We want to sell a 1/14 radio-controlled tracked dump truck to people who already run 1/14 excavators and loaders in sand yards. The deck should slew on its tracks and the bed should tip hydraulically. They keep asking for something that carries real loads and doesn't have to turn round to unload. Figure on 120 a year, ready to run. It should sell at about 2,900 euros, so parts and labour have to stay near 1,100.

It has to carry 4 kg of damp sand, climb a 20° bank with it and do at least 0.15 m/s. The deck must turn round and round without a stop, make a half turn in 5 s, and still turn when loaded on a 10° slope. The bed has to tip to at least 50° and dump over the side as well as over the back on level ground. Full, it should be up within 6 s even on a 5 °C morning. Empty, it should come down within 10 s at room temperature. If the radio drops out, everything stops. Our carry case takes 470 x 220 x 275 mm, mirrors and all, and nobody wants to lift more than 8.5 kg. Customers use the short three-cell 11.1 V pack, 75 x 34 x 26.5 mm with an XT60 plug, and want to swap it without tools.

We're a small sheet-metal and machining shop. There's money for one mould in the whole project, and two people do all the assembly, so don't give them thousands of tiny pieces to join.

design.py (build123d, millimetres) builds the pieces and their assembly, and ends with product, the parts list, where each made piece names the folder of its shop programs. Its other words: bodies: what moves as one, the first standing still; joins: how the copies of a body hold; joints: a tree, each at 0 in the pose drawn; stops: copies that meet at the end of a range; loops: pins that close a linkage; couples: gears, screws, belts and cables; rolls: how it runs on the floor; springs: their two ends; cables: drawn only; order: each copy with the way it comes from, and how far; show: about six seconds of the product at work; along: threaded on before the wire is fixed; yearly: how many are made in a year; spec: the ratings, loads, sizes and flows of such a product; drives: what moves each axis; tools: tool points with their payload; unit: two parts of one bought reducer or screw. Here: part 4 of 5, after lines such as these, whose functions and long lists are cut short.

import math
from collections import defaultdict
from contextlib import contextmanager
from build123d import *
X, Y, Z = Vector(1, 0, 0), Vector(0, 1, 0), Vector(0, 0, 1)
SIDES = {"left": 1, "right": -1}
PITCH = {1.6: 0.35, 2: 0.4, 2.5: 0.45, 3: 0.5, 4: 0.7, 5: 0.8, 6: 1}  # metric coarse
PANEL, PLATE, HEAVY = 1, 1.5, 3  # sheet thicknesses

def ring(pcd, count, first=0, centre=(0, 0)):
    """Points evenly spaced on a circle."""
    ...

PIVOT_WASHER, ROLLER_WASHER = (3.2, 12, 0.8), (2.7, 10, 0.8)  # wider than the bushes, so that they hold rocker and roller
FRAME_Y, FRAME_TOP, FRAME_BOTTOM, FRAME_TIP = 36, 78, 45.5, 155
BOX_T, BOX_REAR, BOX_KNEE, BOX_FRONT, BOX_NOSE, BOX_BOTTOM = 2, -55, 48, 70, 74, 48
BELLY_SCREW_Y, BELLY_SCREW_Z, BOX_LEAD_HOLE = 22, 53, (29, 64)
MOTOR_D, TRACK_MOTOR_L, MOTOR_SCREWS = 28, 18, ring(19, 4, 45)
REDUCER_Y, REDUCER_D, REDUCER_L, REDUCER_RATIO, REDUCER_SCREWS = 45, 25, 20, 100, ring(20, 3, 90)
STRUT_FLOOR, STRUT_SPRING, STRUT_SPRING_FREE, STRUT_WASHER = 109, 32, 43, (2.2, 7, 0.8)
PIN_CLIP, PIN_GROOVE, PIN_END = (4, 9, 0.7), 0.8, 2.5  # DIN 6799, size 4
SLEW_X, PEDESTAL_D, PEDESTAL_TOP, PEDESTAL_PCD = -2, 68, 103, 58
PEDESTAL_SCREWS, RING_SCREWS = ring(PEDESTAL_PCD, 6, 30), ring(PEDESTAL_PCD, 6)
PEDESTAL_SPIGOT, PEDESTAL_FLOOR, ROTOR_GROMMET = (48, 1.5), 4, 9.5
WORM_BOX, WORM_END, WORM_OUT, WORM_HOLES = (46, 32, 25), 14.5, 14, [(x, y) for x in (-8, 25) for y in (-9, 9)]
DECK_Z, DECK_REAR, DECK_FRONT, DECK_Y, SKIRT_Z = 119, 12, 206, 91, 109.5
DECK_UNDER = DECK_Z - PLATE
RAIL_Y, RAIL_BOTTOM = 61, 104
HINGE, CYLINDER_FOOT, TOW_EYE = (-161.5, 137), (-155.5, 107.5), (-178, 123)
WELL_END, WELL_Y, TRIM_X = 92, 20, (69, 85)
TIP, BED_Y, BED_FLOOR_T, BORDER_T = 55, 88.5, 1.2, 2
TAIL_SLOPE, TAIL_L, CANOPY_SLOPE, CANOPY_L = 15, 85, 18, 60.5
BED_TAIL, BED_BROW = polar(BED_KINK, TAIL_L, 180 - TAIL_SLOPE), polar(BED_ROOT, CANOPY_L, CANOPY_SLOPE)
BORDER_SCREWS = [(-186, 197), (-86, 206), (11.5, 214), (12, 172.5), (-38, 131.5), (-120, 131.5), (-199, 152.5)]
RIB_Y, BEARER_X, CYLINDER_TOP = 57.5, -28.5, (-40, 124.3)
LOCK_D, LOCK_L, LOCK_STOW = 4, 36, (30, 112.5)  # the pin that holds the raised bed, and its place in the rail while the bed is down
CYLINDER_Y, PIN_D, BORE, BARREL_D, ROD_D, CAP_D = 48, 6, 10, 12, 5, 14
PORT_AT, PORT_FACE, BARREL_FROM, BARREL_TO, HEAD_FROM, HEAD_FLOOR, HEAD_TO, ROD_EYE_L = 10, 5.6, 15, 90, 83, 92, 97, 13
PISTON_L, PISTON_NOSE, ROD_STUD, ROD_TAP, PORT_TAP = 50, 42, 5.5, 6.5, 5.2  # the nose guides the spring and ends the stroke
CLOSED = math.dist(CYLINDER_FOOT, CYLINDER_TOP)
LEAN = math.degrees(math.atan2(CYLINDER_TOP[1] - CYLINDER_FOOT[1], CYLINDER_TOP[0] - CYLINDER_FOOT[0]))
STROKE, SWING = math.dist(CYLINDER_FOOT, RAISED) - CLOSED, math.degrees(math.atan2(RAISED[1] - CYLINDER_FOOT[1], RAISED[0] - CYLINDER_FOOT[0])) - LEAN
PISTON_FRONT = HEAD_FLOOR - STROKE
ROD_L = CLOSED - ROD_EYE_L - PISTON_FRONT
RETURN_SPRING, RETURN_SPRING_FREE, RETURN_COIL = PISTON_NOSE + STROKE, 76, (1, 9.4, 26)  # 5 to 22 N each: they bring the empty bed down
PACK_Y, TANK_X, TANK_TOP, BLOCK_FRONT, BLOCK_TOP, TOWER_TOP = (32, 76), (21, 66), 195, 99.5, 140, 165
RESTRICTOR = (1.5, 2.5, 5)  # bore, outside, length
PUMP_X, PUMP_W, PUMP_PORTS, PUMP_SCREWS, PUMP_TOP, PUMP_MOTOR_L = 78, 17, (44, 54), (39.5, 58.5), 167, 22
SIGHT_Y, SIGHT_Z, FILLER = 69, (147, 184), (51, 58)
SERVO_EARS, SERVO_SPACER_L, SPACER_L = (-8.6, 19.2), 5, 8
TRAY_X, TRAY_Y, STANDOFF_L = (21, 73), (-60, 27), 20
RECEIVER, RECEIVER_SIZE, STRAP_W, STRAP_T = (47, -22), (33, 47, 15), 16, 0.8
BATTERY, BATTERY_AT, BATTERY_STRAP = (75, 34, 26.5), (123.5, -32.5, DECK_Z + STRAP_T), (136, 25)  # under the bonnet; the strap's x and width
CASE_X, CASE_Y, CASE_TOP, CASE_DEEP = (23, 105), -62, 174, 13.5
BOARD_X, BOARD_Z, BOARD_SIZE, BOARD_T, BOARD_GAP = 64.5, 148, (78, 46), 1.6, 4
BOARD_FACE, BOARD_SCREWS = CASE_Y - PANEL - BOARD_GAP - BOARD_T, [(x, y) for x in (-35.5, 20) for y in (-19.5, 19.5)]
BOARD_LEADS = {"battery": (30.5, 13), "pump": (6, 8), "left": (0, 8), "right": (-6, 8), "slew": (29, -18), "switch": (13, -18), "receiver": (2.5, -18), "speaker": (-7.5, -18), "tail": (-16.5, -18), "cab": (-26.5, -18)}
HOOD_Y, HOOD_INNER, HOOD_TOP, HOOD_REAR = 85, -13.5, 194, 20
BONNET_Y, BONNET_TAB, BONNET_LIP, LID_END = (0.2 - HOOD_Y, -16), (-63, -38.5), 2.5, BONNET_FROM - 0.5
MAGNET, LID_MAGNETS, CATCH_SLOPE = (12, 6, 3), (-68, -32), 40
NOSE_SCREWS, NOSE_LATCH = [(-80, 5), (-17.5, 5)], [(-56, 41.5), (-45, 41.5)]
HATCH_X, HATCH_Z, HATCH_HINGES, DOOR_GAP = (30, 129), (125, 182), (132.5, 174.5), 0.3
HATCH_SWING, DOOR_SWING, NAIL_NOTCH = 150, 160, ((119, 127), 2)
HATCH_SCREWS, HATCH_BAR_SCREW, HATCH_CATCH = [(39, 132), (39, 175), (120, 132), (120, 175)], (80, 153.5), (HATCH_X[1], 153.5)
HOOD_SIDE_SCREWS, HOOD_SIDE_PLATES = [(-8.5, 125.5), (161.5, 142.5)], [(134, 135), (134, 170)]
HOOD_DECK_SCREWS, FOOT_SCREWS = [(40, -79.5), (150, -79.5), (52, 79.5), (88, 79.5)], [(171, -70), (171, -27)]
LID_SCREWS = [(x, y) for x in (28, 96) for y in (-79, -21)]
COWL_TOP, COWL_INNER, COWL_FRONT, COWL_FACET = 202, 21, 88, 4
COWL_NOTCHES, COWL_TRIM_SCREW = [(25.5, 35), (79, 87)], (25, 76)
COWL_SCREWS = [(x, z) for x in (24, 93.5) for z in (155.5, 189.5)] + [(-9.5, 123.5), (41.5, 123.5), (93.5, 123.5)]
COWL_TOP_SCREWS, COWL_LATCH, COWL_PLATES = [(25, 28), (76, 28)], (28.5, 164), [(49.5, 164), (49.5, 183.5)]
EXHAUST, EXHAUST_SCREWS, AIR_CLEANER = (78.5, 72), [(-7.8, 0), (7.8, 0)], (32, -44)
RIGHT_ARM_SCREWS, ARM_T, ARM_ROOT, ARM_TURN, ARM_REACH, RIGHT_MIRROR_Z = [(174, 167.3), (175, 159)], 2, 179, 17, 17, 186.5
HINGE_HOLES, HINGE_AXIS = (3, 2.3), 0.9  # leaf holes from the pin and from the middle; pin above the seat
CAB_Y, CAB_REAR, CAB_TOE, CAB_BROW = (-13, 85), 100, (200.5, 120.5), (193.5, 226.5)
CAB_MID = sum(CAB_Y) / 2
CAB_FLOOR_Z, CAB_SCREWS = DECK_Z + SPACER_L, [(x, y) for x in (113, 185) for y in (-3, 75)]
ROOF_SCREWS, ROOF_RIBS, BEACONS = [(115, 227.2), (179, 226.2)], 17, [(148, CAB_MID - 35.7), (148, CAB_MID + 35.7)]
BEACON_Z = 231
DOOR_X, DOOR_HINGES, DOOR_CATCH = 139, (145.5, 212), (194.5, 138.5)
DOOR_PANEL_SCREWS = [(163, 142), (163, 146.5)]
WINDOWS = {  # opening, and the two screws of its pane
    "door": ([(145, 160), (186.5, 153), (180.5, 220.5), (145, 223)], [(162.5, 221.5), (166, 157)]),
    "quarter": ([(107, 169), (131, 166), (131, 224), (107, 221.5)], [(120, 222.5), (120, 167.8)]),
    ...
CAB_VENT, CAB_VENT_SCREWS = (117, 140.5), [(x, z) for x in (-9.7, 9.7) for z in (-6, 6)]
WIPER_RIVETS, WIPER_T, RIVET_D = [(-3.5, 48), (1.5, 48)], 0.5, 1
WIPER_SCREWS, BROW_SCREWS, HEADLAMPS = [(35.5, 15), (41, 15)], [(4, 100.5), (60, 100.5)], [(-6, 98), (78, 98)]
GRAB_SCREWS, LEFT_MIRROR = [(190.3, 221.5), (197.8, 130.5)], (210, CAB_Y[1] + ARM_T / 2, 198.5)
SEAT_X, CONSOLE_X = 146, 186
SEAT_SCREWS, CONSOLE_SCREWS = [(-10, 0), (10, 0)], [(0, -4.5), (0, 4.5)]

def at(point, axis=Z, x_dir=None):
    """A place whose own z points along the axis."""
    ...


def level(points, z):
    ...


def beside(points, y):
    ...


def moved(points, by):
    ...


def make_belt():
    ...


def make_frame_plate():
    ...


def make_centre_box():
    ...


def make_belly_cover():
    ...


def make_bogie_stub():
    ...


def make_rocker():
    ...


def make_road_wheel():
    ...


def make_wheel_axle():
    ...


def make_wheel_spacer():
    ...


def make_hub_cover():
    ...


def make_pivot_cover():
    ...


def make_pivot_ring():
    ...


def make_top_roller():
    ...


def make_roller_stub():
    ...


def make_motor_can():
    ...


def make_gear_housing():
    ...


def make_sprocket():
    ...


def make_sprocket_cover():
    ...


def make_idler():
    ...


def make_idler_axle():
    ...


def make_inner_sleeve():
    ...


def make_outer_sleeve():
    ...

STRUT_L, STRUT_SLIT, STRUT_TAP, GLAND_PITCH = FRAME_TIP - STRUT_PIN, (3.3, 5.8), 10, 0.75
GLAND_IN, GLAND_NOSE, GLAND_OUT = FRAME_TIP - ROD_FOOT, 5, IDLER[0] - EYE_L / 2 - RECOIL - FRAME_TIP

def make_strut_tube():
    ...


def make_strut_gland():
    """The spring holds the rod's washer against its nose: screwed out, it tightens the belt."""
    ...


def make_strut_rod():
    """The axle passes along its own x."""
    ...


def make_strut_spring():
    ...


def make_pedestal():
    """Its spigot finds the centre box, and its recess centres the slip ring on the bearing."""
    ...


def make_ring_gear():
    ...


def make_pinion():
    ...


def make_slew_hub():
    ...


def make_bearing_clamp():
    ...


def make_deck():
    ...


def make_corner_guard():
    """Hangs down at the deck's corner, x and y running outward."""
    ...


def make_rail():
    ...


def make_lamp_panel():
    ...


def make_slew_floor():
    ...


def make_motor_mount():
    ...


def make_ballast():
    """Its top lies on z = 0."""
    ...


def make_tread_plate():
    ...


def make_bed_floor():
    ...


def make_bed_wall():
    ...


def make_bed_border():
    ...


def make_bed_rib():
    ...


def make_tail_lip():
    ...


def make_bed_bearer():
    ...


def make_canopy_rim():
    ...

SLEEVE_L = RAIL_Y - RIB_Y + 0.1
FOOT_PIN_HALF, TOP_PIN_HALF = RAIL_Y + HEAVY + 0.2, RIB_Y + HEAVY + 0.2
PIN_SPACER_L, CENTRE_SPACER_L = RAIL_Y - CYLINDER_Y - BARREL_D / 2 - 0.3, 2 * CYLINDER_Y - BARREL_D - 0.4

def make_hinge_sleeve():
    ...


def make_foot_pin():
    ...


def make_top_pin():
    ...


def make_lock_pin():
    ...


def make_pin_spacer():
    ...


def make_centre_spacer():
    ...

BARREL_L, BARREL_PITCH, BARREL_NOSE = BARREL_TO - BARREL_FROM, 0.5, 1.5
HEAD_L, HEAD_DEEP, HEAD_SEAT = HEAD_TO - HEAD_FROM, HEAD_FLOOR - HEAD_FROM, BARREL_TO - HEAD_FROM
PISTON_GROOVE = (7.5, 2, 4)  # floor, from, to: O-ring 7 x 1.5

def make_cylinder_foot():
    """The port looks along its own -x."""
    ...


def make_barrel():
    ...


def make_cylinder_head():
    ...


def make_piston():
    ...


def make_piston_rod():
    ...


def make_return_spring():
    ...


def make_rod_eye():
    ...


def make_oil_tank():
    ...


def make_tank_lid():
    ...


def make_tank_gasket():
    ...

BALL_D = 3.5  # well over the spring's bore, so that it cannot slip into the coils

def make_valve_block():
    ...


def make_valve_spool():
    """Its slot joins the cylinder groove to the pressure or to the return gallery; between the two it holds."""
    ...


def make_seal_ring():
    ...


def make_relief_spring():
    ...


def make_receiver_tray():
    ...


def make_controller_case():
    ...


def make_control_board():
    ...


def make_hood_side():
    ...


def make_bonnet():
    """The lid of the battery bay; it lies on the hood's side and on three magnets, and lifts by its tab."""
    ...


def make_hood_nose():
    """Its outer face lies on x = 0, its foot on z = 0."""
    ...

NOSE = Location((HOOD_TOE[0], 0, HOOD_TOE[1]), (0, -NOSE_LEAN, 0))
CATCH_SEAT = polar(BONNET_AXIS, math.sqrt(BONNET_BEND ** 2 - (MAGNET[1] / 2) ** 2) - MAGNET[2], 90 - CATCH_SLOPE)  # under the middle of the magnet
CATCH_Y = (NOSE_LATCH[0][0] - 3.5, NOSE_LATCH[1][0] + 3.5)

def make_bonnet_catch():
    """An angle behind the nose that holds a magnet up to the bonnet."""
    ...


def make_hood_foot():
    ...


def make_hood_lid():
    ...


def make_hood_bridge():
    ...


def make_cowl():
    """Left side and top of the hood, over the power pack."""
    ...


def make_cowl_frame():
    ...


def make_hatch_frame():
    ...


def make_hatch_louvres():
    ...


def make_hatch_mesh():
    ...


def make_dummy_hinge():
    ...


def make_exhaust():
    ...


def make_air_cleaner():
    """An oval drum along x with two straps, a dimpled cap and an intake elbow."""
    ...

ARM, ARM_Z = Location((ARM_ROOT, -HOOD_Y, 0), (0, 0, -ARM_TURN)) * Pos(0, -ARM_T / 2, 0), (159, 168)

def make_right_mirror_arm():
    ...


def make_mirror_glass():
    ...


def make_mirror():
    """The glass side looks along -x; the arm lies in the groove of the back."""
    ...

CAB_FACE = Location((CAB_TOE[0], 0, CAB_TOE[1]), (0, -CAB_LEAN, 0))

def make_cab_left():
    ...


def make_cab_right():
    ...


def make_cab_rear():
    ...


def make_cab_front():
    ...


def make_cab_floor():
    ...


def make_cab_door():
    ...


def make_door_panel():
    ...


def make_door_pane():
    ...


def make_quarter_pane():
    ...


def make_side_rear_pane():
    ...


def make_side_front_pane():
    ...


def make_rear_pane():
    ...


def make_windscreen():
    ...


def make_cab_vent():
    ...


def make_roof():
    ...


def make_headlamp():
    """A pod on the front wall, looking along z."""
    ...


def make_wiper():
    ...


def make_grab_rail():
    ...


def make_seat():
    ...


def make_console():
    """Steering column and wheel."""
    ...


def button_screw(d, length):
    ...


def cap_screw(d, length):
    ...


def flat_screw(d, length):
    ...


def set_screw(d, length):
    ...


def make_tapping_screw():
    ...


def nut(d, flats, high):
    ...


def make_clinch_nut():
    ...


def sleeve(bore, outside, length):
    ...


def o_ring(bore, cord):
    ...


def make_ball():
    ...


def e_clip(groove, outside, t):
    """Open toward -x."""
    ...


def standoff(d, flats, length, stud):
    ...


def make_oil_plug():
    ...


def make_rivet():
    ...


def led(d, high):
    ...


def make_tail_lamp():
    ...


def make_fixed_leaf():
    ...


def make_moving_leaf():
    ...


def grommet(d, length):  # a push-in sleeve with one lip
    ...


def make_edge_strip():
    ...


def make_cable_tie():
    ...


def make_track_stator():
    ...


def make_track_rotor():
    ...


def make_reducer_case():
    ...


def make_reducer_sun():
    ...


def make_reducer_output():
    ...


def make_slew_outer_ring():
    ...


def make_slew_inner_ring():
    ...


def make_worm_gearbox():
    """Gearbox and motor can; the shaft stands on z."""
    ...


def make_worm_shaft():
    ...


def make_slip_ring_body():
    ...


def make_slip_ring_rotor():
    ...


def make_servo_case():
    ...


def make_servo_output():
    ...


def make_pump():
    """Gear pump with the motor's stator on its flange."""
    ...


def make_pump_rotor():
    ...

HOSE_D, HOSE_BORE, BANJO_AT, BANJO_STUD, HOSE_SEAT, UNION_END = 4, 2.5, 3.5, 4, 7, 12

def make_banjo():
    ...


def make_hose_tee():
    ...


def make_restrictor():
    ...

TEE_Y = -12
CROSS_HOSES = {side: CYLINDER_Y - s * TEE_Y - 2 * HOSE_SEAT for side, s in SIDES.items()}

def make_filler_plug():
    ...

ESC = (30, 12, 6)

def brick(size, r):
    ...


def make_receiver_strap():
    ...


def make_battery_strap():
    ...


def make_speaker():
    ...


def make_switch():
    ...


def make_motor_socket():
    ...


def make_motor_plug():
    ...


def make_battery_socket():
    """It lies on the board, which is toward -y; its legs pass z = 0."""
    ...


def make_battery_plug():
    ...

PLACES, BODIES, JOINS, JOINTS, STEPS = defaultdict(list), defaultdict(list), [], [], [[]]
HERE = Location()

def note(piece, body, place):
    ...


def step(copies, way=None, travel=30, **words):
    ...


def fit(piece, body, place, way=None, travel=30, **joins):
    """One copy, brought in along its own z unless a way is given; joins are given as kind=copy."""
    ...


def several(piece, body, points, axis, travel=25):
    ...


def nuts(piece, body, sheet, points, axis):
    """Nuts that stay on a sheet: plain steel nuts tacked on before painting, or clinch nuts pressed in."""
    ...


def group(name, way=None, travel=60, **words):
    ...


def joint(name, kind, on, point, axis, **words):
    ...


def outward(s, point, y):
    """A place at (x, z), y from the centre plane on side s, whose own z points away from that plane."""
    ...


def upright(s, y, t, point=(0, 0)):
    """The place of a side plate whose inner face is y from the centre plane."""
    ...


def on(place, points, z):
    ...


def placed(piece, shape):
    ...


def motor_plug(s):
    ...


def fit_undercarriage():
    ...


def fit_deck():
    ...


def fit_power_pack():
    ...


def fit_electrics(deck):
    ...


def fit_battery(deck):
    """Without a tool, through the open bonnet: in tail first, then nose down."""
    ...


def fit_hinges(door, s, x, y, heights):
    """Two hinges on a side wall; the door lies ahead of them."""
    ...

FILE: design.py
def fit_mirror(side, place, arm):
    with group(f"{side} mirror", place.z_axis.direction, 14):
        head = fit("Mirror", "deck", place, glue=arm)
        fit("Mirror glass", "deck", place, -place.x_axis.direction, 4, glue=head)


def fit_hood():
    nose, latch = NOSE * at((0, 0, 0), X), "Button screw M2x3"
    hatch = joint("hatch", "hinge", "deck", (HATCH_X[0], -HOOD_Y - HINGE_AXIS, HATCH_Z[0]), -Z, range=[0, HATCH_SWING], holds_by=["Magnet-1", "Hatch frame-1"])
    with group("hood foot", Z, 30):
        foot = fit("Hood foot", "deck", HERE)
        nuts("Weld nut M2", "deck", foot, level(FOOT_SCREWS, DECK_Z + PANEL), Z)
        nuts("Weld nut M2", "deck", foot, on(nose, NOSE_SCREWS, -2 * PANEL), -nose.z_axis.direction)
    with group("cowl frame", Y, 30):
        frame = fit("Cowl frame", "deck", HERE)
        nuts("Weld nut M2", "deck", frame, level(HOOD_DECK_SCREWS[2:], DECK_Z + PANEL), Z)
        nuts("Weld nut M2", "deck", frame, beside(COWL_SCREWS, HOOD_Y - 2 * PANEL), -Y)
    several("Button screw M2x5", "deck", level(FOOT_SCREWS + HOOD_DECK_SCREWS[2:], DECK_UNDER), -Z)
    with group("hood", -Y, 90):
        side = fit("Hood side", "deck", HERE)
        nuts("Weld nut M2", "deck", side, level(HOOD_DECK_SCREWS[:2], DECK_Z + PANEL), Z)
        nuts("Weld nut M2", "deck", side, level(LID_SCREWS[::2], HOOD_TOP - PANEL), -Z)
        nuts("Weld nut M2", "deck", side, beside(HOOD_SIDE_SCREWS, PANEL - HOOD_Y), Y)
        fit("Hood nose", "deck", NOSE, X, weld=side)
        fit("Magnet", "deck", at((HATCH_CATCH[0], PANEL - HOOD_Y, HATCH_CATCH[1]), Y, Z), glue=side)
        with group("hatch", -Y):
            frame = fit("Hatch frame", hatch, Pos(0, PANEL - HOOD_Y, 0))
            fit("Hatch louvres", hatch, Pos(0, 2 * PANEL - HOOD_Y, 0), Y, weld=frame)
            fit("Hatch mesh", hatch, Pos(0, 3 * PANEL - HOOD_Y, 0), Y)
            several("Button screw M2x3", hatch, beside(HATCH_SCREWS, PANEL - HOOD_Y) + beside([HATCH_BAR_SCREW], -HOOD_Y), -Y)
        fit_hinges(hatch, -1, HATCH_X[0], HOOD_Y, HATCH_HINGES)
        several(latch, "deck", beside(HOOD_SIDE_SCREWS, -HOOD_Y), -Y)
        with group("catch", -nose.z_axis.direction, 20):
            fit("Magnet", "deck", Location(beside([CATCH_SEAT], sum(CATCH_Y) / 2)[0], (0, CATCH_SLOPE, 90)), glue=fit("Bonnet catch", "deck", HERE))
        several(latch, "deck", on(nose, NOSE_LATCH, 0), nose.z_axis.direction)
        for point in HOOD_SIDE_PLATES:
            fit("Dummy hinge", "deck", outward(-1, point, HOOD_Y), glue=side)
        arm = fit("Right mirror arm", "deck", HERE, -Y)
        several("Button screw M1.6x3", "deck", beside(RIGHT_ARM_SCREWS, -HOOD_Y - ARM_T), -Y)
        fit_mirror("right", ARM * Pos(ARM_REACH - 1.05, 0, RIGHT_MIRROR_Z), arm)
    several("Button screw M2x5", "deck", level(HOOD_DECK_SCREWS[:2], DECK_UNDER), -Z)
    several("Button screw M2x4", "deck", on(nose, NOSE_SCREWS, 0), nose.z_axis.direction)
    with group("cowl", Z, 90):
        cowl = fit("Cowl", "deck", HERE)
        with group("bridge", -Z, 30):
            bridge = fit("Hood bridge", "deck", HERE)
            nuts("Weld nut M2", "deck", bridge, level(LID_SCREWS[1::2], HOOD_TOP - PANEL) + level(COWL_TOP_SCREWS, COWL_TOP - 2 * PANEL), -Z)
        several("Button screw M2x4", "deck", level(COWL_TOP_SCREWS, COWL_TOP), Z)
        several(latch, "deck", level([COWL_TRIM_SCREW], COWL_TOP), Z)
        for point in COWL_PLATES:
            fit("Dummy hinge", "deck", outward(1, point, HOOD_Y), glue=cowl)
        fit("Exhaust", "deck", Pos(*EXHAUST, COWL_TOP))
        several("Button screw M1.6x2", "deck", level(moved(EXHAUST_SCREWS, EXHAUST), COWL_TOP + 0.8), Z)
    several("Button screw M2x4", "deck", beside(COWL_SCREWS, HOOD_Y), Y)
    several("Button screw M2x4, black", "deck", beside([COWL_LATCH], HOOD_Y), Y)
    with group("lid", Z, 30):
        lid = fit("Hood lid", "deck", Pos(0, 0, HOOD_TOP))
        for y in LID_MAGNETS:
            fit("Magnet", "deck", at((LID_END, y, HOOD_TOP), -Z), glue=lid)
    several("Button screw M2x4", "deck", level(LID_SCREWS, HOOD_TOP + PANEL), Z)
    fit("Air cleaner", "deck", Pos(*AIR_CLEANER, HOOD_TOP + PANEL), glue=lid)


def fit_pane(name, face, out):
    """A fixed pane lies on the outside of its wall, screwed into the lugs."""
    fit(f"{name.capitalize()} pane", "deck", Pos(face((0, 0)) + out * (0 if out == -Y else PANEL)), out, 10)
    several("Button screw M2x3", "deck", [face(p) + out * PANEL for p in WINDOWS[name][1]], out)


def fit_cab():
    front, floor_top, (right_y, left_y) = CAB_FACE * at((0, 0, 0), X), CAB_FLOOR_Z + PLATE, CAB_Y
    ahead, left_face, right_face = front.z_axis.direction, lambda p: Vector(p[0], left_y, p[1]), lambda p: Vector(p[0], right_y, p[1])
    door = joint("door", "hinge", "deck", (DOOR_X, left_y + HINGE_AXIS, DOOR_HINGES[0]), Z, range=[0, DOOR_SWING], holds_by=["Magnet-5", "Cab door-1"])
    several("Spacer M3x8", "deck", level(CAB_SCREWS, DECK_Z), Z)
    with group("cab", Z, 130):
        floor = fit("Cab floor", "deck", Pos(0, 0, CAB_FLOOR_Z))
        nuts("Clinch nut M3", "deck", floor, level(CAB_SCREWS, floor_top), Z)
        left, right = fit("Cab left", "deck", Pos(0, left_y, 0), Y, weld=floor), fit("Cab right", "deck", Pos(0, right_y + PANEL, 0), -Y, weld=floor)
        fit("Cab rear", "deck", Pos(CAB_REAR, 0, 0), -X, weld=[left, right])
        wall = fit("Cab front", "deck", CAB_FACE, ahead, weld=[left, right])
        fit_pane("quarter", left_face, Y)
        fit_pane("side rear", right_face, -Y)
        fit_pane("side front", right_face, -Y)
        fit_pane("rear", lambda p: Vector(CAB_REAR, *p), -X)
        fit("Windscreen", "deck", CAB_FACE * Pos(-PANEL, 0, 0), -ahead, 10, glue=wall)
        step([note("Magnet", "deck", at((DOOR_CATCH[0], left_y - PANEL, DOOR_CATCH[1]), -Y, Z))], path=[[-20, 0, 0], [0, 20, 0]])
        JOINS.append(["Magnet-5", left, "glue"])
        fit("Seat", "deck", Pos(SEAT_X, CAB_MID, floor_top), travel=110)
        fit("Console", "deck", Pos(CONSOLE_X, CAB_MID, floor_top), (-0.1, 0, 1), 110)
        several("Tapping screw 2.2x6.5", "deck", level(moved(SEAT_SCREWS, (SEAT_X, CAB_MID)) + moved(CONSOLE_SCREWS, (CONSOLE_X, CAB_MID)), CAB_FLOOR_Z), -Z)
        with group("door", Y):
            fit("Cab door", door, Pos(0, left_y, 0))
            fit("Door panel", door, Pos(0, left_y, 0), Y)
            several("Button screw M1.6x2", door, beside(DOOR_PANEL_SCREWS, left_y + PANEL), Y)
            several("Button screw M2x4", door, beside(WINDOWS["door"][1], left_y), Y)  # they stand in the door as studs for the pane
            fit("Door pane", door, Pos(0, left_y - PANEL, 0), -Y, 10)
            several("Nut M2", door, beside(WINDOWS["door"][1], left_y - 2 * PANEL), -Y, 10)
        fit_hinges(door, 1, DOOR_X, left_y, DOOR_HINGES)
        fit("Cab vent", "deck", Pos(CAB_VENT[0], left_y + 0.5, CAB_VENT[1]), Y)
        several("Button screw M2x3", "deck", beside(moved(CAB_VENT_SCREWS, CAB_VENT), left_y + 0.5), Y)
        rail = fit("Grab rail", "deck", Pos(0, left_y + ARM_T, 0), Y)
        several("Button screw M1.6x3", "deck", beside(GRAB_SCREWS, left_y + ARM_T), Y)
        fit_mirror("left", Pos(LEFT_MIRROR) * Rot(180, 0, 0), rail)
        with group("wiper", ahead, 30):
            wiper = fit("Wiper", "deck", CAB_FACE, ahead)
            for point in WIPER_RIVETS:
                fit("Rivet", "deck", front * Pos(*point, WIPER_T), travel=8, stake=wiper)
        several("Button screw M2x3", "deck", on(front, WIPER_SCREWS, WIPER_T) + on(front, BROW_SCREWS, 0), ahead)
        for y, h in HEADLAMPS:
            lamp = note("LED, white", "deck", front * Pos(y, h + 1, 0.5))
            step([lamp], ahead)
            fit("Headlamp", "deck", front * Pos(y, h + 1, 0), glue=[wall, lamp])
        with group("roof", Z):
            roof = fit("Roof", "deck", HERE)
            for point in BEACONS:
                fit("LED, amber", "deck", Pos(*point, BEACON_Z - 1), -Z, glue=roof)
        for y, way in zip(CAB_Y, (-Y, Y)):
            several("Button screw M2x6, thread-forming", "deck", beside(ROOF_SCREWS, y), way)
    several("Button screw M3x14", "deck", level(CAB_SCREWS, DECK_UNDER), -Z)


ALONG = Vector(math.cos(math.radians(LEAN)), 0, math.sin(math.radians(LEAN)))


def cylinder(y, along):
    return at(Vector(CYLINDER_FOOT[0], y, CYLINDER_FOOT[1]) + ALONG * along, ALONG, ALONG.cross(Y))


def port(y):
    """The place of a banjo under the cylinders' feet."""
    return cylinder(y, PORT_AT) * at((-PORT_FACE, 0, 0), -X, Y if y > 0 else -Y)


TEE = cylinder(TEE_Y, PORT_AT) * at((-PORT_FACE - BANJO_AT, 0, 0), -X, Z)


def fit_pin(piece, body, point, half):
    """A pin through both cylinders and the two plates beside them."""
    fit(piece, body, outward(1, point, 0), travel=160)
    for s in SIDES.values():
        step([note("E-clip 4", body, outward(s, point, half))], path=[[9, 0, 0], [0, 12 * s, 0], [0, 0, -2], [0, 30 * s, 0]])

def fit_bed():
    joint("tip", "hinge", "deck", beside([HINGE], 0)[0], -Y, range=[0, TIP], moves="bed", holds_by="load")  # the oil that the valve shuts in holds it
    joint("barrels", "hinge", "deck", beside([CYLINDER_FOOT], 0)[0], -Y, range=[0, math.ceil(SWING)])
    with group("cylinders", Z):
        tee = fit("Hose tee", "barrels", TEE)
        fit("Restrictor", "barrels", TEE * at((HOSE_SEAT - RESTRICTOR[2], 0, 0), X), press=tee)
        for side, s in SIDES.items():
            rod, here = joint(f"{side} rod", "slide", "barrels", cylinder(s * CYLINDER_Y, HEAD_TO).position, ALONG, range=[0, STROKE]), lambda along: cylinder(s * CYLINDER_Y, along)
            hose = fit(f"Cross hose, {side}", "barrels", at(TEE.position + Y * s * HOSE_SEAT, Y * s), crimp=tee)
            with group(f"{side} cylinder", Y * s):
                foot = fit("Cylinder foot", "barrels", here(0))
                fit("Barrel", "barrels", here(BARREL_FROM), solder=foot)
                with group(f"{side} piston", ALONG, 90):
                    fit("Piston", rod, here(PISTON_FRONT - PISTON_L))
                    step([note("Piston seal", rod, here(PISTON_FRONT - PISTON_L + sum(PISTON_GROOVE[1:]) / 2))], in_place="opened")
                    fit("Piston rod", rod, here(PISTON_FRONT))
                fit("Return spring", "barrels", here(HEAD_FLOOR - RETURN_SPRING), travel=90)
                fit("Cylinder head", "barrels", here(HEAD_FROM), travel=40)
                fit("Rod eye", rod, here(CLOSED))
                fit("Banjo", "barrels", port(s * CYLINDER_Y), crimp=hose)
    for s in SIDES.values():
        fit("Pin spacer", "deck", outward(s, CYLINDER_FOOT, RAIL_Y - PIN_SPACER_L - 0.05), -Z)
    fit("Centre spacer", "deck", outward(1, CYLINDER_FOOT, -CENTRE_SPACER_L / 2), Z, 50)
    fit_pin("Foot pin", "deck", CYLINDER_FOOT, FOOT_PIN_HALF)
    with group("bed", Z, 100):
        floor = fit("Bed floor", "bed", HERE)
        for s in SIDES.values():
            fit("Bed rib", "bed", upright(s, RIB_Y, HEAVY), -Z, weld=floor)
        fit("Bed bearer", "bed", Pos(BEARER_X, 0, DECK_Z), -Z, weld=floor)
        fit("Tail lip", "bed", Location(beside([BED_TAIL], 0)[0], (0, TAIL_SLOPE, 0)) * Pos(-PLATE, 0, 0), -X, weld=floor)
        fit("Canopy rim", "bed", Location(beside([BED_BROW], 0)[0], (0, -CANOPY_SLOPE, 0)), X, weld=floor)
        for s in SIDES.values():
            fit("Bed wall", "bed", upright(s, BED_Y, PLATE), Y * s, weld=floor)
        for s in SIDES.values():
            fit("Bed border", "bed", upright(s, BED_Y + PLATE, BORDER_T), Y * s)
            several("Button screw M2x4, black", "bed", beside(BORDER_SCREWS, s * (BED_Y + PLATE + BORDER_T)), Y * s)
            fit("Hinge sleeve", "deck", outward(s, HINGE, RAIL_Y - SLEEVE_L - 1.5), -Y * s)
    for s in SIDES.values():
        fit("Button screw M3x14", "deck", outward(s, HINGE, RAIL_Y + HEAVY), travel=45)
        fit("Lock nut M3", "deck", at(beside([HINGE], s * (RAIL_Y - SLEEVE_L - 1.5))[0], -Y * s), travel=8)
    fit_pin("Top pin", "bed", CYLINDER_TOP, TOP_PIN_HALF)
    fit("Lock pin", "deck", outward(1, LOCK_STOW, DECK_Y + 0.2), travel=50, press="Grommet 5-1")  # kept here while the bed is down, and pulled by hand


# Every screw, plain nut and stud of the running gear, the slew, the ballast and the cylinders goes in with thread lock.
# Covers that come off for service have weld nuts or clinch nuts; hinges, trim and the bed's border are screwed into the tapped sheet.
fit_undercarriage()
with group("upper works", Z, 40):
    deck_plate = fit_deck()
    fit_power_pack()
    fit_electrics(deck_plate)
    fit_hood()
    fit_cab()
    fit_bed()
several("Cap screw M3x8", "chassis", level(moved(PEDESTAL_SCREWS, (SLEW_X, 0)), FRAME_TOP - BOX_T), -Z)
for k, s in enumerate(SIDES.values(), 1):  # the slip ring's lower leads, plugged in through the open belly
    step([note("Motor plug", "chassis", motor_plug(s))], path=[[8, 0, 0], [0, -8 * s, 0], [0, 0, -40]])
    JOINS.append([f"Motor plug-{k}", f"Motor socket-{k}", "press"])
with group("belly", -Z, 30):
    belly = fit("Belly cover", "chassis", HERE)
    for x, way in ((BOX_REAR + BOX_T + PLATE, X), (BOX_FRONT - BOX_T - PLATE, -X)):
        nuts("Clinch nut M3", "chassis", belly, [(x, s * BELLY_SCREW_Y, BELLY_SCREW_Z) for s in SIDES.values()], way)
for x, way in ((BOX_REAR, -X), (BOX_FRONT, X)):
    several("Button screw M3x5", "chassis", [(x, s * BELLY_SCREW_Y, BELLY_SCREW_Z) for s in SIDES.values()], way)
fit_battery(deck_plate)

if __name__ == "__main__":
    assembly = Compound(children=[
        *placed("Centre box", make_centre_box()),  # Centre box
        *placed("Frame plate", make_frame_plate()),  # Frame plate
        *placed("Clinch nut M3", make_clinch_nut()),  # Clinch nut M3
        *placed("Grommet 7", grommet(7, 3)),  # Grommet 7
        *placed("Strut tube", make_strut_tube()),  # Strut tube
        *placed("Strut spring", make_strut_spring()),  # Strut spring
        *placed("Strut rod", make_strut_rod()),  # Strut rod
        *placed("Strut gland", make_strut_gland()),  # Strut gland
        *placed("Gland nut", nut(8, 10, 2)),  # Gland nut
        *placed("Large washer M2", sleeve(*STRUT_WASHER)),  # Large washer M2
        *placed("Cap screw M2x5", cap_screw(2, 5)),  # Cap screw M2x5
        *placed("Button screw M3x16", button_screw(3, 16)),  # Button screw M3x16
        *placed("Lock nut M3", nut(3, 5.5, 4)),  # Lock nut M3
        *placed("Idler axle", make_idler_axle()),  # Idler axle
        *placed("Inner sleeve", make_inner_sleeve()),  # Inner sleeve
        *placed("Idler", make_idler()),  # Idler
        *placed("Bearing 686 inner ring", sleeve(6, 8.2, 5)),  # Bearing 686 inner ring
        *placed("Bearing 686 outer ring", sleeve(8.25, 13, 5)),  # Bearing 686 outer ring
        *placed("Outer sleeve", make_outer_sleeve()),  # Outer sleeve
        *placed("E-clip 4", e_clip(*PIN_CLIP)),  # E-clip 4
        *placed("Motor can", make_motor_can()),  # Motor can
        *placed("Grommet 4.5", grommet(4.5, 4.4)),  # Grommet 4.5
        *placed("Track motor stator", make_track_stator()),  # Track motor stator
        *placed("Track motor rotor", make_track_rotor()),  # Track motor rotor
        *placed("Button screw M3x5", button_screw(3, 5)),  # Button screw M3x5
        *placed("Gear housing", make_gear_housing()),  # Gear housing
        *placed("Reducer case", make_reducer_case()),  # Reducer case
        *placed("Reducer sun", make_reducer_sun()),  # Reducer sun
        *placed("Reducer output", make_reducer_output()),  # Reducer output
        *placed("Cap screw M2x12", cap_screw(2, 12)),  # Cap screw M2x12
        *placed("Cap screw M2x20", cap_screw(2, 20)),  # Cap screw M2x20
        *placed("Sprocket", make_sprocket()),  # Sprocket
        *placed("Set screw M3x5", set_screw(3, 5)),  # Set screw M3x5
        *placed("Sprocket cover", make_sprocket_cover()),  # Sprocket cover
        *placed("Button screw M2x4", button_screw(2, 4)),  # Button screw M2x4
        *placed("Roller stub", make_roller_stub()),  # Roller stub
        *placed("Nut M4", nut(4, 7, 3.2)),  # Nut M4
        *placed("Top roller", make_top_roller()),  # Top roller
        *placed("Bush 5x9x5", sleeve(5, 9, 5)),  # Bush 5x9x5
        *placed("Large washer M2.5", sleeve(*ROLLER_WASHER)),  # Large washer M2.5
        *placed("Button screw M2.5x5", button_screw(2.5, 5)),  # Button screw M2.5x5
        *placed("Bogie stub", make_bogie_stub()),  # Bogie stub
        *placed("Thin nut M6", nut(6, 10, 3)),  # Thin nut M6
        *placed("Pivot ring", make_pivot_ring()),  # Pivot ring
        *placed("Rocker", make_rocker()),  # Rocker
        *placed("Bush 6x10x6", sleeve(6, 10, 6)),  # Bush 6x10x6
        *placed("Wheel axle", make_wheel_axle()),  # Wheel axle
        *placed("Road wheel", make_road_wheel()),  # Road wheel
        *placed("Bearing 684 inner ring", sleeve(4, 5.6, 4)),  # Bearing 684 inner ring
        *placed("Bearing 684 outer ring", sleeve(5.65, 9, 4)),  # Bearing 684 outer ring
        *placed("Wheel spacer", make_wheel_spacer()),  # Wheel spacer
        *placed("E-clip 3.2", e_clip(3.2, 7, 0.6)),  # E-clip 3.2
        *placed("Hub cover", make_hub_cover()),  # Hub cover
        *placed("Large washer M3", sleeve(*PIVOT_WASHER)),  # Large washer M3
        *placed("Pivot cover", make_pivot_cover()),  # Pivot cover
        *placed("Motor socket", make_motor_socket()),  # Motor socket
        *placed("Cable tie", make_cable_tie()),  # Cable tie
        *placed("Belt", make_belt()),  # Belt
        *placed("Slip ring body", make_slip_ring_body()),  # Slip ring body
        *placed("Slip ring rotor", make_slip_ring_rotor()),  # Slip ring rotor
        *placed("Button screw M3x6", button_screw(3, 6)),  # Button screw M3x6
        *placed("Slew floor", make_slew_floor()),  # Slew floor
        *placed("Lamp panel", make_lamp_panel()),  # Lamp panel
        *placed("Rail", make_rail()),  # Rail
        *placed("Deck", make_deck()),  # Deck
        *placed("Weld nut M3", nut(3, 5.5, 2.4)),  # Weld nut M3
        *placed("Corner guard", make_corner_guard()),  # Corner guard
        *placed("Pedestal", make_pedestal()),  # Pedestal
        *placed("Slew bearing outer ring", make_slew_outer_ring()),  # Slew bearing outer ring
        *placed("Slew bearing inner ring", make_slew_inner_ring()),  # Slew bearing inner ring
        *placed("Ring gear", make_ring_gear()),  # Ring gear
        *placed("Countersunk screw M2.5x14", flat_screw(2.5, 14)),  # Countersunk screw M2.5x14
        *placed("Slew hub", make_slew_hub()),  # Slew hub
        *placed("Bearing clamp", make_bearing_clamp()),  # Bearing clamp
        *placed("Countersunk screw M2.5x6", flat_screw(2.5, 6)),  # Countersunk screw M2.5x6
        *placed("Grommet 9.5", grommet(ROTOR_GROMMET, BOX_T)),  # Grommet 9.5
        *placed("Countersunk screw M3x8", flat_screw(3, 8)),  # Countersunk screw M3x8
        *placed("Slew motor", make_worm_gearbox()),  # Slew motor
        *placed("Slew motor shaft", make_worm_shaft()),  # Slew motor shaft
        *placed("Motor mount", make_motor_mount()),  # Motor mount
        *placed("Countersunk screw M3x6", flat_screw(3, 6)),  # Countersunk screw M3x6
        *placed("Pinion", make_pinion()),  # Pinion
        *placed("Set screw M3x3", set_screw(3, 3)),  # Set screw M3x3
        *placed("Oil plug", make_oil_plug()),  # Oil plug
        *placed("Tail lamp, red", make_tail_lamp()),  # Tail lamp, red
        *placed("Tail lamp, white", make_tail_lamp()),  # Tail lamp, white
        *placed("Edge strip", make_edge_strip()),  # Edge strip
        *placed("Tread plate", make_tread_plate()),  # Tread plate
        *placed("Button screw M2x3", button_screw(2, 3)),  # Button screw M2x3
        *placed("Speaker", make_speaker()),  # Speaker
        *placed("Ballast", make_ballast()),  # Ballast
        *placed("Grommet 5", grommet(5, HEAVY)),  # Grommet 5
        *placed("Valve block", make_valve_block()),  # Valve block
        *placed("Relief ball", make_ball()),  # Relief ball
        *placed("Relief spring", make_relief_spring()),  # Relief spring
        *placed("Set screw M5x12", set_screw(5, 12)),  # Set screw M5x12
        *placed("Valve spool", make_valve_spool()),  # Valve spool
        *placed("O-ring 6x1", o_ring(6, 1)),  # O-ring 6x1
        *placed("O-ring 8x1", o_ring(8, 1)),  # O-ring 8x1
        *placed("Seal ring", make_seal_ring()),  # Seal ring
        *placed("Spacer M2x5", sleeve(2.2, 4, SERVO_SPACER_L)),  # Spacer M2x5
        *placed("Servo case", make_servo_case()),  # Servo case
        *placed("Servo output", make_servo_output()),  # Servo output
        *placed("Cap screw M2x10", cap_screw(2, 10)),  # Cap screw M2x10
        *placed("O-ring 3x1", o_ring(3, 1)),  # O-ring 3x1
        *placed("Pump", make_pump()),  # Pump
        *placed("Pump rotor", make_pump_rotor()),  # Pump rotor
        *placed("Cap screw M2.5x25", cap_screw(2.5, 25)),  # Cap screw M2.5x25
        *placed("Oil tank", make_oil_tank()),  # Oil tank
        *placed("Tank gasket", make_tank_gasket()),  # Tank gasket
        *placed("Tank lid", make_tank_lid()),  # Tank lid
        *placed("Countersunk screw M2x8", flat_screw(2, 8)),  # Countersunk screw M2x8
        *placed("Filler plug", make_filler_plug()),  # Filler plug
        *placed("Sight tube", sleeve(HOSE_BORE, HOSE_D, SIGHT_Z[1] - SIGHT_Z[0] - 2 * HOSE_SEAT)),  # Sight tube
        *placed("Banjo", make_banjo()),  # Banjo
        *placed("Cap screw M2.5x35", cap_screw(2.5, 35)),  # Cap screw M2.5x35
        *placed("Pack screw, thread lock", button_screw(3, 6)),  # Pack screw, thread lock
        *placed("Speed controller", brick(ESC, 1)),  # Speed controller
        *placed("Receiver", brick(RECEIVER_SIZE, 2)),  # Receiver
        *placed("Main switch", make_switch()),  # Main switch
        *placed("Thin nut M6x0.75", nut(6, 10, 3)),  # Thin nut M6x0.75
        *placed("Standoff M3x20", standoff(3, 5.5, STANDOFF_L, 6)),  # Standoff M3x20
        *placed("Receiver tray", make_receiver_tray()),  # Receiver tray
        *placed("Receiver strap", make_receiver_strap()),  # Receiver strap
        *placed("Battery", brick(BATTERY, 2)),  # Battery
        *placed("Battery strap", make_battery_strap()),  # Battery strap
        *placed("Controller case", make_controller_case()),  # Controller case
        *placed("Weld nut M2", nut(2, 4, 1.6)),  # Weld nut M2
        *placed("Battery socket", make_battery_socket()),  # Battery socket
        *placed("Standoff M2x4", standoff(2, 4, BOARD_GAP, 3)),  # Standoff M2x4
        *placed("Nut M2", nut(2, 4, 1.6)),  # Nut M2
        *placed("Control board", make_control_board()),  # Control board
        *placed("Button screw M2x5", button_screw(2, 5)),  # Button screw M2x5
        *placed("Battery plug", make_battery_plug()),  # Battery plug
        *placed("Hood foot", make_hood_foot()),  # Hood foot
        *placed("Cowl frame", make_cowl_frame()),  # Cowl frame
        *placed("Hood side", make_hood_side()),  # Hood side
        *placed("Bonnet", make_bonnet()),  # Bonnet
        *placed("Hood nose", make_hood_nose()),  # Hood nose
        *placed("Magnet", brick(MAGNET, 0.3)),  # Magnet
        *placed("Bonnet catch", make_bonnet_catch()),  # Bonnet catch
        *placed("Hatch frame", make_hatch_frame()),  # Hatch frame
        *placed("Hatch louvres", make_hatch_louvres()),  # Hatch louvres
        *placed("Hatch mesh", make_hatch_mesh()),  # Hatch mesh
        *placed("Hinge, fixed leaf", make_fixed_leaf()),  # Hinge, fixed leaf
        *placed("Hinge, moving leaf", make_moving_leaf()),  # Hinge, moving leaf
        *placed("Button screw M1.6x2", button_screw(1.6, 2)),  # Button screw M1.6x2
        *placed("Dummy hinge", make_dummy_hinge()),  # Dummy hinge
        *placed("Right mirror arm", make_right_mirror_arm()),  # Right mirror arm
        *placed("Button screw M1.6x3", button_screw(1.6, 3)),  # Button screw M1.6x3
        *placed("Mirror", make_mirror()),  # Mirror
        *placed("Mirror glass", make_mirror_glass()),  # Mirror glass
        *placed("Cowl", make_cowl()),  # Cowl
        *placed("Hood bridge", make_hood_bridge()),  # Hood bridge
        *placed("Exhaust", make_exhaust()),  # Exhaust
        *placed("Hood lid", make_hood_lid()),  # Hood lid
        *placed("Air cleaner", make_air_cleaner()),  # Air cleaner
        *placed("Spacer M3x8", sleeve(3.2, 6, SPACER_L)),  # Spacer M3x8
        *placed("Cab floor", make_cab_floor()),  # Cab floor
        *placed("Cab left", make_cab_left()),  # Cab left
        *placed("Cab right", make_cab_right()),  # Cab right
        *placed("Cab rear", make_cab_rear()),  # Cab rear
        *placed("Cab front", make_cab_front()),  # Cab front
        *placed("Quarter pane", make_quarter_pane()),  # Quarter pane
        *placed("Side rear pane", make_side_rear_pane()),  # Side rear pane
        *placed("Side front pane", make_side_front_pane()),  # Side front pane
        *placed("Rear pane", make_rear_pane()),  # Rear pane
        *placed("Windscreen", make_windscreen()),  # Windscreen
        *placed("Seat", make_seat()),  # Seat
        *placed("Console", make_console()),  # Console
        *placed("Tapping screw 2.2x6.5", make_tapping_screw()),  # Tapping screw 2.2x6.5
        *placed("Cab door", make_cab_door()),  # Cab door
        *placed("Door panel", make_door_panel()),  # Door panel
        *placed("Door pane", make_door_pane()),  # Door pane
        *placed("Cab vent", make_cab_vent()),  # Cab vent
        *placed("Grab rail", make_grab_rail()),  # Grab rail
        *placed("Wiper", make_wiper()),  # Wiper
        *placed("Rivet", make_rivet()),  # Rivet
        *placed("LED, white", led(3, 5.16)),  # LED, white
        *placed("Headlamp", make_headlamp()),  # Headlamp
        *placed("Roof", make_roof()),  # Roof
        *placed("LED, amber", led(5, 8.6)),  # LED, amber
        *placed("Button screw M2x6, thread-forming", button_screw(2, 6)),  # Button screw M2x6, thread-forming
        *placed("Button screw M3x14", button_screw(3, 14)),  # Button screw M3x14
        *placed("Hose tee", make_hose_tee()),  # Hose tee
        *placed("Restrictor", make_restrictor()),  # Restrictor
        *placed("Cross hose, left", sleeve(HOSE_BORE, HOSE_D, CROSS_HOSES["left"])),  # Cross hose, left
        *placed("Cylinder foot", make_cylinder_foot()),  # Cylinder foot
        *placed("Barrel", make_barrel()),  # Barrel
        *placed("Piston", make_piston()),  # Piston
        *placed("Piston seal", o_ring(7, 1.5)),  # Piston seal
        *placed("Piston rod", make_piston_rod()),  # Piston rod
        *placed("Return spring", make_return_spring()),  # Return spring
        *placed("Cylinder head", make_cylinder_head()),  # Cylinder head
        *placed("Rod eye", make_rod_eye()),  # Rod eye
        *placed("Cross hose, right", sleeve(HOSE_BORE, HOSE_D, CROSS_HOSES["right"])),  # Cross hose, right
        *placed("Pin spacer", make_pin_spacer()),  # Pin spacer
        *placed("Centre spacer", make_centre_spacer()),  # Centre spacer
        *placed("Foot pin", make_foot_pin()),  # Foot pin
        *placed("Bed floor", make_bed_floor()),  # Bed floor
        *placed("Bed rib", make_bed_rib()),  # Bed rib
        *placed("Bed bearer", make_bed_bearer()),  # Bed bearer
        *placed("Tail lip", make_tail_lip()),  # Tail lip
        *placed("Canopy rim", make_canopy_rim()),  # Canopy rim
        *placed("Bed wall", make_bed_wall()),  # Bed wall
        *placed("Bed border", make_bed_border()),  # Bed border
        *placed("Button screw M2x4, black", button_screw(2, 4)),  # Button screw M2x4, black
        *placed("Hinge sleeve", make_hinge_sleeve()),  # Hinge sleeve
        *placed("Top pin", make_top_pin()),  # Top pin
        *placed("Lock pin", make_lock_pin()),  # Lock pin
        *placed("Cap screw M3x8", cap_screw(3, 8)),  # Cap screw M3x8
        *placed("Motor plug", make_motor_plug()),  # Motor plug
        *placed("Belly cover", make_belly_cover()),  # Belly cover
    ])


def made(material, finish, *names, **words):
    return {name: {"folder": name.lower().replace(" ", "_"), "material": material, "finish": finish, **words} for name in names}


def thread(male, d, start, end, pitch=None):
    return {"male": male, "d": d, "pitch": pitch or PITCH[d], "from": list(start), "to": list(end)}


def bought(name, material, finish, grams, *threads, **words):
    return {"bought": name, "material": material, "finish": finish, "grams": grams, **({"threads": list(threads)} if threads else {}), **words}


def small_button(d, length, finish="stainless steel"):
    return bought(f"button head screw M{d} x {length}", "stainless steel", finish, round(0.007 * d * d * (length + d), 2), thread(True, d, (0, 0, 0), (0, 0, -length)))


BLACK, YELLOW, GREY = "#1b1c20 paint", "#f5ad2e paint", "#4a4e5a plastic"
TRACK_MOTOR, REDUCER = "brushless outrunner motor 2206, 700 KV, 11.1 V, 8 A", "planetary reducer 25 mm, 100:1, D-shaft 6 mm"
SLEW_MOTOR, SLEW_RACE = "self-locking worm gear motor JGY-370, 12 V, 1.3 A, 30 rpm, 0.5 N m", "sealed four-point ball bearing 40 x 52 x 7"
SLIP_RING, SERVO = "capsule slip ring 22 mm, 6 ways, 10 A", "hobby servo micro 13 g, metal gears, 0.18 N m"
PUMP, HINGE_SET = "hydraulic gear pump 0.1 ml, 2.5 MPa, with brushless outrunner motor 2212, 11.1 V, 10 A", "miniature brass hinge 7.5 x 9.4"

PIECES = {
    **made("mild steel S235", BLACK, "Frame plate", "Centre box", "Rocker", "Rail", "Lamp panel", "Slew floor", "Bed border", "Bed rib", "Ballast"),
    **made("steel DC01", BLACK, "Belly cover", "Deck", "Corner guard", "Tread plate", "Bed floor", "Bed wall", "Tail lip", "Bed bearer", "Canopy rim", "Controller case", "Hood foot", "Bonnet catch", "Cowl frame",
           "Hatch frame", "Hatch louvres", "Hatch mesh", "Hood bridge", "Cab left", "Cab right", "Cab rear", "Cab front", "Cab floor", "Cab door", "Cab vent"),
    **made("structural steel S355", BLACK, "Grab rail", "Right mirror arm"),
    **made("stainless spring steel 301", "stainless steel", "Wiper"),
    **made("steel DC01", YELLOW, "Hood side", "Bonnet", "Hood nose", "Hood lid", "Cowl"),
    **made("aluminium 5052-H32", "black anodised", "Motor mount", "Tank lid", "Receiver tray", "Bearing clamp"),
    **made("aluminium 6061-T6", "black anodised", "Road wheel", "Top roller", "Roller stub", "Motor can", "Gear housing", "Sprocket", "Idler", "Inner sleeve", "Outer sleeve", "Strut tube",
           "Pedestal", "Slew hub", "Oil tank", "Valve block", "Pin spacer", "Centre spacer"),
    **made("aluminium 6061-T6", "aluminium", "Wheel spacer"),
    **made("stainless steel 303", "stainless steel", "Bogie stub", "Wheel axle", "Strut rod", "Foot pin", "Top pin", "Lock pin", "Piston rod", "Valve spool"),
    **made("stainless steel 420", "stainless steel", "Idler axle"),
    **made("stainless steel 304", "stainless steel", "Barrel", "Dummy hinge", "Mirror glass"),
    **made("steel C45", "blackened steel", "Ring gear", "Pinion"),
    **made("brass C360", "nickel", "Strut gland"),
    **made("brass C360", "brass", "Hinge sleeve", "Cylinder foot", "Cylinder head", "Piston", "Rod eye", "Seal ring"),
    **made("spring steel", "steel", "Strut spring", "Return spring", "Relief spring"),
    **made("resin", GREY, "Hub cover", "Pivot cover", "Pivot ring", "Sprocket cover", "Seat", "Console"),
    **made("resin", "#1b1c20 plastic", "Exhaust", "Air cleaner", "Mirror", "Roof", "Headlamp", "Door panel"),
    **made("acrylic", "clear", "Door pane", "Quarter pane", "Side rear pane", "Side front pane", "Rear pane", "Windscreen"),
    **made("TPU", "black rubber", "Belt"),  # 95 Shore A
    **made("rubber NBR", "black rubber", "Tank gasket"),
    **made("FR4", "green", "Control board"),
    **{name: {"bought": f"{standard} {name.split()[-1]}", "finish": "stainless steel"}
       for kind, standard in (("Button screw M3", "ISO7380"), ("Button screw M2.5", "ISO7380"), ("Cap screw", "ISO4762"), ("Countersunk screw", "ISO10642"), ("Set screw", "ISO4026"),
                              ("Tapping screw", "TAPPING"), ("Nut", "ISO4032"), ("Thin nut", "ISO4035"), ("Lock nut", "ISO10511"), ("E-clip", "DIN6799")) for name in PLACES if name.startswith(kind)},
    **{name: {"bought": f"ORING {name.split()[-1]}", "material": "rubber NBR"} for name in PLACES if name.startswith("O-ring")},
    **{name: {"bought": f"BEARING {name.split()[1]}"} for name in PLACES if name.endswith("ring") and name.startswith("Bearing")},
    "Button screw M1.6x2": small_button(1.6, 2), "Button screw M1.6x3": small_button(1.6, 3), "Button screw M2x3": small_button(2, 3), "Button screw M2x4": small_button(2, 4), "Button screw M2x5": small_button(2, 5),
    "Button screw M2x4, black": small_button(2, 4, "blackened steel"),
    "Button screw M2x6, thread-forming": bought("thread-forming button head screw 2 x 6 for plastics", "stainless steel", "stainless steel", 0.2, thread(True, 2, (0, 0, 0), (0, 0, -6), -0.6)),
    **{f"Weld nut M{d}": {"bought": f"ISO4032 M{d}", "material": "steel", "finish": "steel"} for d in (2, 3)}, "Clinch nut M3": {"bought": "CLINCH M3"},
    "Large washer M3": bought("large washer 3.2 x 12 x 0.8", "stainless steel", "stainless steel", 0.65), "Large washer M2.5": bought("large washer 2.7 x 10 x 0.8", "steel", "blackened steel", 0.45),
    "Large washer M2": bought("large washer 2.2 x 7 x 0.8", "stainless steel", "stainless steel", 0.2),
    "Gland nut": bought("thin panel nut M8x0.75, hexagon 10, 2 thick", "brass", "nickel", 0.6, thread(False, 8, (0, 0, 0), (0, 0, 2), GLAND_PITCH)),
    "Edge strip": bought("rubber edge strip for 1.5 mm sheet, 16 long", "rubber NBR", "black rubber", 0.2),
    "Pack screw, thread lock": {"bought": "ISO7380 M3x6", "finish": "stainless steel"},
    **{f"Grommet {d}": bought(f"rubber grommet for a {d} mm hole", "rubber NBR", "black rubber", 0.1) for d in (4.5, 5, 7, ROTOR_GROMMET)},
    "Relief ball": {"bought": f"BALL {BALL_D}"}, "Piston seal": {"bought": "ORING 7x1.5", "material": "rubber NBR"},
    "Magnet": bought("neodymium block magnet 12 x 6 x 3, N42", "neodymium", "nickel", 1.6), "Rivet": {"bought": f"RIVET {RIVET_D}x{WIPER_T}", "material": "brass", "finish": "brass"},
    "Oil plug": bought("slotted set screw ISO 4766 M3 x 3", "stainless steel", "stainless steel", 0.14, thread(True, 3, (0, 0, 0), (0, 0, -3))),
    "Main switch": bought("miniature toggle switch 3 A, bush M6", "PA6", "nickel", 4, thread(True, 6, (0, 0, 0), (0, 0, 8), 0.75)),
    "LED, white": {"bought": "LED 3", "finish": "clear"}, "LED, amber": {"bought": "LED 5", "finish": "#f0a030 plastic"},
    "Tail lamp, red": bought("rectangular LED 5 x 4, red, 20 mA", "epoxy", "#f03018 plastic", 0.1), "Tail lamp, white": bought("rectangular LED 5 x 4, white, 20 mA", "epoxy", "white plastic", 0.1),
    "Bush 6x10x6": bought("sintered bronze bush 6 x 10 x 6", "sintered bronze", "brass", 2), "Bush 5x9x5": bought("sintered bronze bush 5 x 9 x 5", "sintered bronze", "brass", 1.5),
    "Track motor stator": bought(TRACK_MOTOR, "copper on silicon steel", "copper", 20, *[thread(False, 3, (*p, 0), (*p, 3.6)) for p in MOTOR_SCREWS]),
    "Track motor rotor": bought(TRACK_MOTOR, "aluminium and steel", "black anodised", 17),
    "Reducer case": bought(REDUCER, "steel", "steel", 36, *[thread(False, 2, (*p, REDUCER_L), (*p, REDUCER_L - 4.5)) for p in REDUCER_SCREWS]),
    "Reducer sun": bought(REDUCER, "steel", "steel", 1), "Reducer output": bought(REDUCER, "steel", "steel", 24),
    "Slew bearing outer ring": bought(SLEW_RACE, "bearing steel", "ground steel", 18.6), "Slew bearing inner ring": bought(SLEW_RACE, "bearing steel", "ground steel", 13.3),
    "Slew motor": bought(SLEW_MOTOR, "zinc alloy", "zinc alloy", 147, *[thread(False, 3, (-x, y, 0), (-x, y, -5)) for x, y in WORM_HOLES]), "Slew motor shaft": bought(SLEW_MOTOR, "steel", "steel", 8.6),
    "Slip ring body": bought(SLIP_RING, "ABS", "black plastic", 18), "Slip ring rotor": bought(SLIP_RING, "ABS", "black plastic", 3),
    "Servo case": bought(SERVO, "PA6-GF30", "black plastic", 12.7), "Servo output": bought(SERVO, "brass", "brass", 0.7),
    "Pump": bought(PUMP, "aluminium and steel", "black anodised", 62, *[thread(False, 2.5, (PUMP_X, y, BLOCK_TOP), (PUMP_X, y, BLOCK_TOP + 8)) for y in PUMP_SCREWS]),
    "Pump rotor": bought(PUMP, "aluminium and steel", "black anodised", 22),
    "Banjo": bought("banjo fitting M5 for 4 mm hose, with bonded seals", "brass", "nickel", 5, thread(True, 5, (0, 0, 0), (0, 0, -BANJO_STUD))),
    "Hose tee": bought("tee fitting for 4 mm hose", "brass", "nickel", 5), "Restrictor": bought("restrictor insert 2.5 x 5, orifice 0.25 x 0.3 long, with screens", "stainless steel", "stainless steel", 0.15),
    "Filler plug": bought("breather plug M5", "brass", "nickel", 2, thread(True, 5, (0, 0, 0), (0, 0, -5))),
    **{f"Cross hose, {side}": bought(f"nylon hose 4 x 2.5, 8 MPa, {length} long", "PA12", "black plastic", 0.5, flexible=True) for side, length in CROSS_HOSES.items()},
    "Sight tube": bought("clear nylon hose 4 x 2.5", "PA12", "clear", 0.2, flexible=True),
    "Hinge, fixed leaf": bought(HINGE_SET, "brass", "brass", 0.2), "Hinge, moving leaf": bought(HINGE_SET, "brass", "brass", 0.15),
    "Standoff M3x20": bought("brass standoff M3 x 20 with stud", "brass", "brass", 4.3, thread(True, 3, (0, 0, 0), (0, 0, -6)), thread(False, 3, (0, 0, STANDOFF_L), (0, 0, STANDOFF_L - 6))),
    "Standoff M2x4": bought("brass standoff M2 x 4 with stud", "brass", "brass", 0.5, thread(True, 2, (0, 0, 0), (0, 0, -3)), thread(False, 2, (0, 0, BOARD_GAP), (0, 0, 0.8))),

    "Spacer M2x5": bought("round spacer M2 x 5, bore 2.2, outside 4, nylon", "PA6", "black plastic", 0.05), "Spacer M3x8": bought("aluminium round spacer M3 x 8, plain, outside 6", "aluminium", "black anodised", 0.4),
    "Cable tie": bought("cable tie 2.5 x 100, nylon, 80 N", "PA6", "black plastic", 0.3, flexible=True),
    "Battery": bought("short lithium polymer pack 3S, 11.1 V, 2.2 Ah, 30 C, with balance lead, protection board and thermistor", "lithium cells", "black plastic", 160),
    "Battery strap": bought("self-adhesive hook and loop strap 25 x 150", "fabric", "black plastic", 3, flexible=True),
    "Receiver strap": bought("hook and loop strap 16 x 150", "fabric", "#1c9440 plastic", 2, flexible=True),
    "Battery socket": bought("XT60PW-M board plug, right-angled, 30 A", "PA6", "#f0b820 plastic", 4), "Battery plug": bought("XT60 cable socket, 30 A", "PA6", "#f0b820 plastic", 3.5),
    "Motor socket": bought("MR30 cable socket, 3 poles, 15 A", "PA6", "#f0b820 plastic", 1), "Motor plug": bought("MR30 cable plug, 3 poles, 15 A", "PA6", "#f0b820 plastic", 1),
    "Speed controller": bought("brushless speed controller 20 A, 3S, reversing, with adjustable current limit and low-voltage cut-off", "FR4", "black plastic", 8), "Receiver": bought("radio receiver 2.4 GHz, 8 channels, 5 V, with failsafe and aerial lead", "ABS", "black plastic", 15),
    "Speaker": bought("mylar loudspeaker 28 mm, 32 ohm, 0.5 W", "zinc steel", "zinc steel", 5.5),
}
for name, threads in {  # between two made pieces
    "Strut tube": [thread(False, 8, (0, 0, STRUT_L), (0, 0, STRUT_L - STRUT_TAP), GLAND_PITCH)], "Strut gland": [thread(True, 8, (0, 0, GLAND_OUT), (0, 0, GLAND_NOSE - GLAND_IN), GLAND_PITCH)],
    "Barrel": [thread(True, BARREL_D, (0, 0, BARREL_L - BARREL_NOSE), (0, 0, BARREL_L - 8), BARREL_PITCH)], "Cylinder head": [thread(False, BARREL_D, (0, 0, 0), (0, 0, HEAD_SEAT - 1), BARREL_PITCH)],
    "Piston": [thread(False, 4, (0, 0, PISTON_L), (0, 0, PISTON_L - ROD_TAP))], "Rod eye": [thread(False, 4, (0, 0, -ROD_EYE_L), (0, 0, ROD_TAP - ROD_EYE_L))],
    "Piston rod": [thread(True, 4, (0, 0, -1.3), (0, 0, -ROD_STUD)), thread(True, 4, (0, 0, ROD_L + 1.3), (0, 0, ROD_L + ROD_STUD))],
}.items():
    PIECES[name]["threads"] = threads

# Rails
#   11.1 V, 30 A: battery, XT60 on the board, 30 A blade fuse, master MOSFET. The main switch works its gate, and so cuts every load.
#   It feeds three brushless controllers and the slew bridge (DRV8871, held to 1.3 A). The controllers are set to 2.7 A for each track (2.5 N m) and 10 A for the pump: 17 A with everything at its peak, 28 A with no limit set.
#   5 V, 3 A: step-down converter on the board. It feeds the processor, the receiver with the valve servo (0.7 A stalled), the lamps and the speaker: 1.1 A in all.
#   Track motors: controller, three phases, slip ring, MR30 plug, three phases along the frame. Pump motor: controller, three phases. Slew motor: board, two cores. Valve servo: receiver, flat lead. Lamps: board, three cores to each end.
#   The pump runs only while the valve raises. The receiver's failsafe stops all drives and shuts the valve. There are no encoders, brakes or stop buttons.
CABLES = []
PHASES = list(zip(("red plastic", "yellow plastic", "black plastic"), ring(1.9, 3, 90)))


def cable(d, finish, points, start, end, body="deck", last=None):
    """A lead through the points; it leaves the first along `start` and reaches the last along `end`."""
    spots = [Vector(p) for p in points]
    ways = [Vector(start)] + [((b - a).normalized() + (c - b).normalized()).normalized() for a, b, c in zip(spots, spots[1:], spots[2:])] + [Vector(end)]
    CABLES.append({"d": d, "finish": finish, "through": [[last if last and p is spots[-1] else body, [round(c, 2) for c in p], [round(c, 3) for c in way]] for p, way in zip(spots, ways)]})


def pad(name, dx=0, dz=0):
    return (BOARD_X + BOARD_LEADS[name][0] + dx, BOARD_FACE, BOARD_Z + BOARD_LEADS[name][1] + dz)


def from_board(name, z, dx=0, dz=0, out=0):
    """Off a pad, round the front edge of the controller case at height z, and back between case and battery."""
    x, y, high = pad(name, dx, dz)
    run, back = y - 9.5 - out, CASE_Y + 4 + out
    along = [point for point in ((x + 8, run, (high + 4 * z) / 5), *[(x + ahead, run, z) for ahead in (18, 36, 54)]) if point[0] < CASE_X[1] - 6]
    return [(x, y, high), (x + 1.5, y - 7, (3 * high + z) / 4), *along, (CASE_X[1] - 3, run, z), (CASE_X[1] + 5 + out, CASE_Y - 6, z), (CASE_X[1] - 3, back, z), (88, back, z)]


def through_well(lane):
    """Behind the battery, and down round the edge strip."""
    x = TRIM_X[1] - 2 - lane
    return [(x, -44, 123), (x, -WELL_Y, DECK_Z + 2.5), (x, 4 - WELL_Y, DECK_Z - 1), (x, -WELL_Y, DECK_UNDER - 3)]


def core(points, k):
    """The same way for the next core of a lead."""
    return [(x + 0.6 * k, y + 0.6 * k, z) for x, y, z in points]
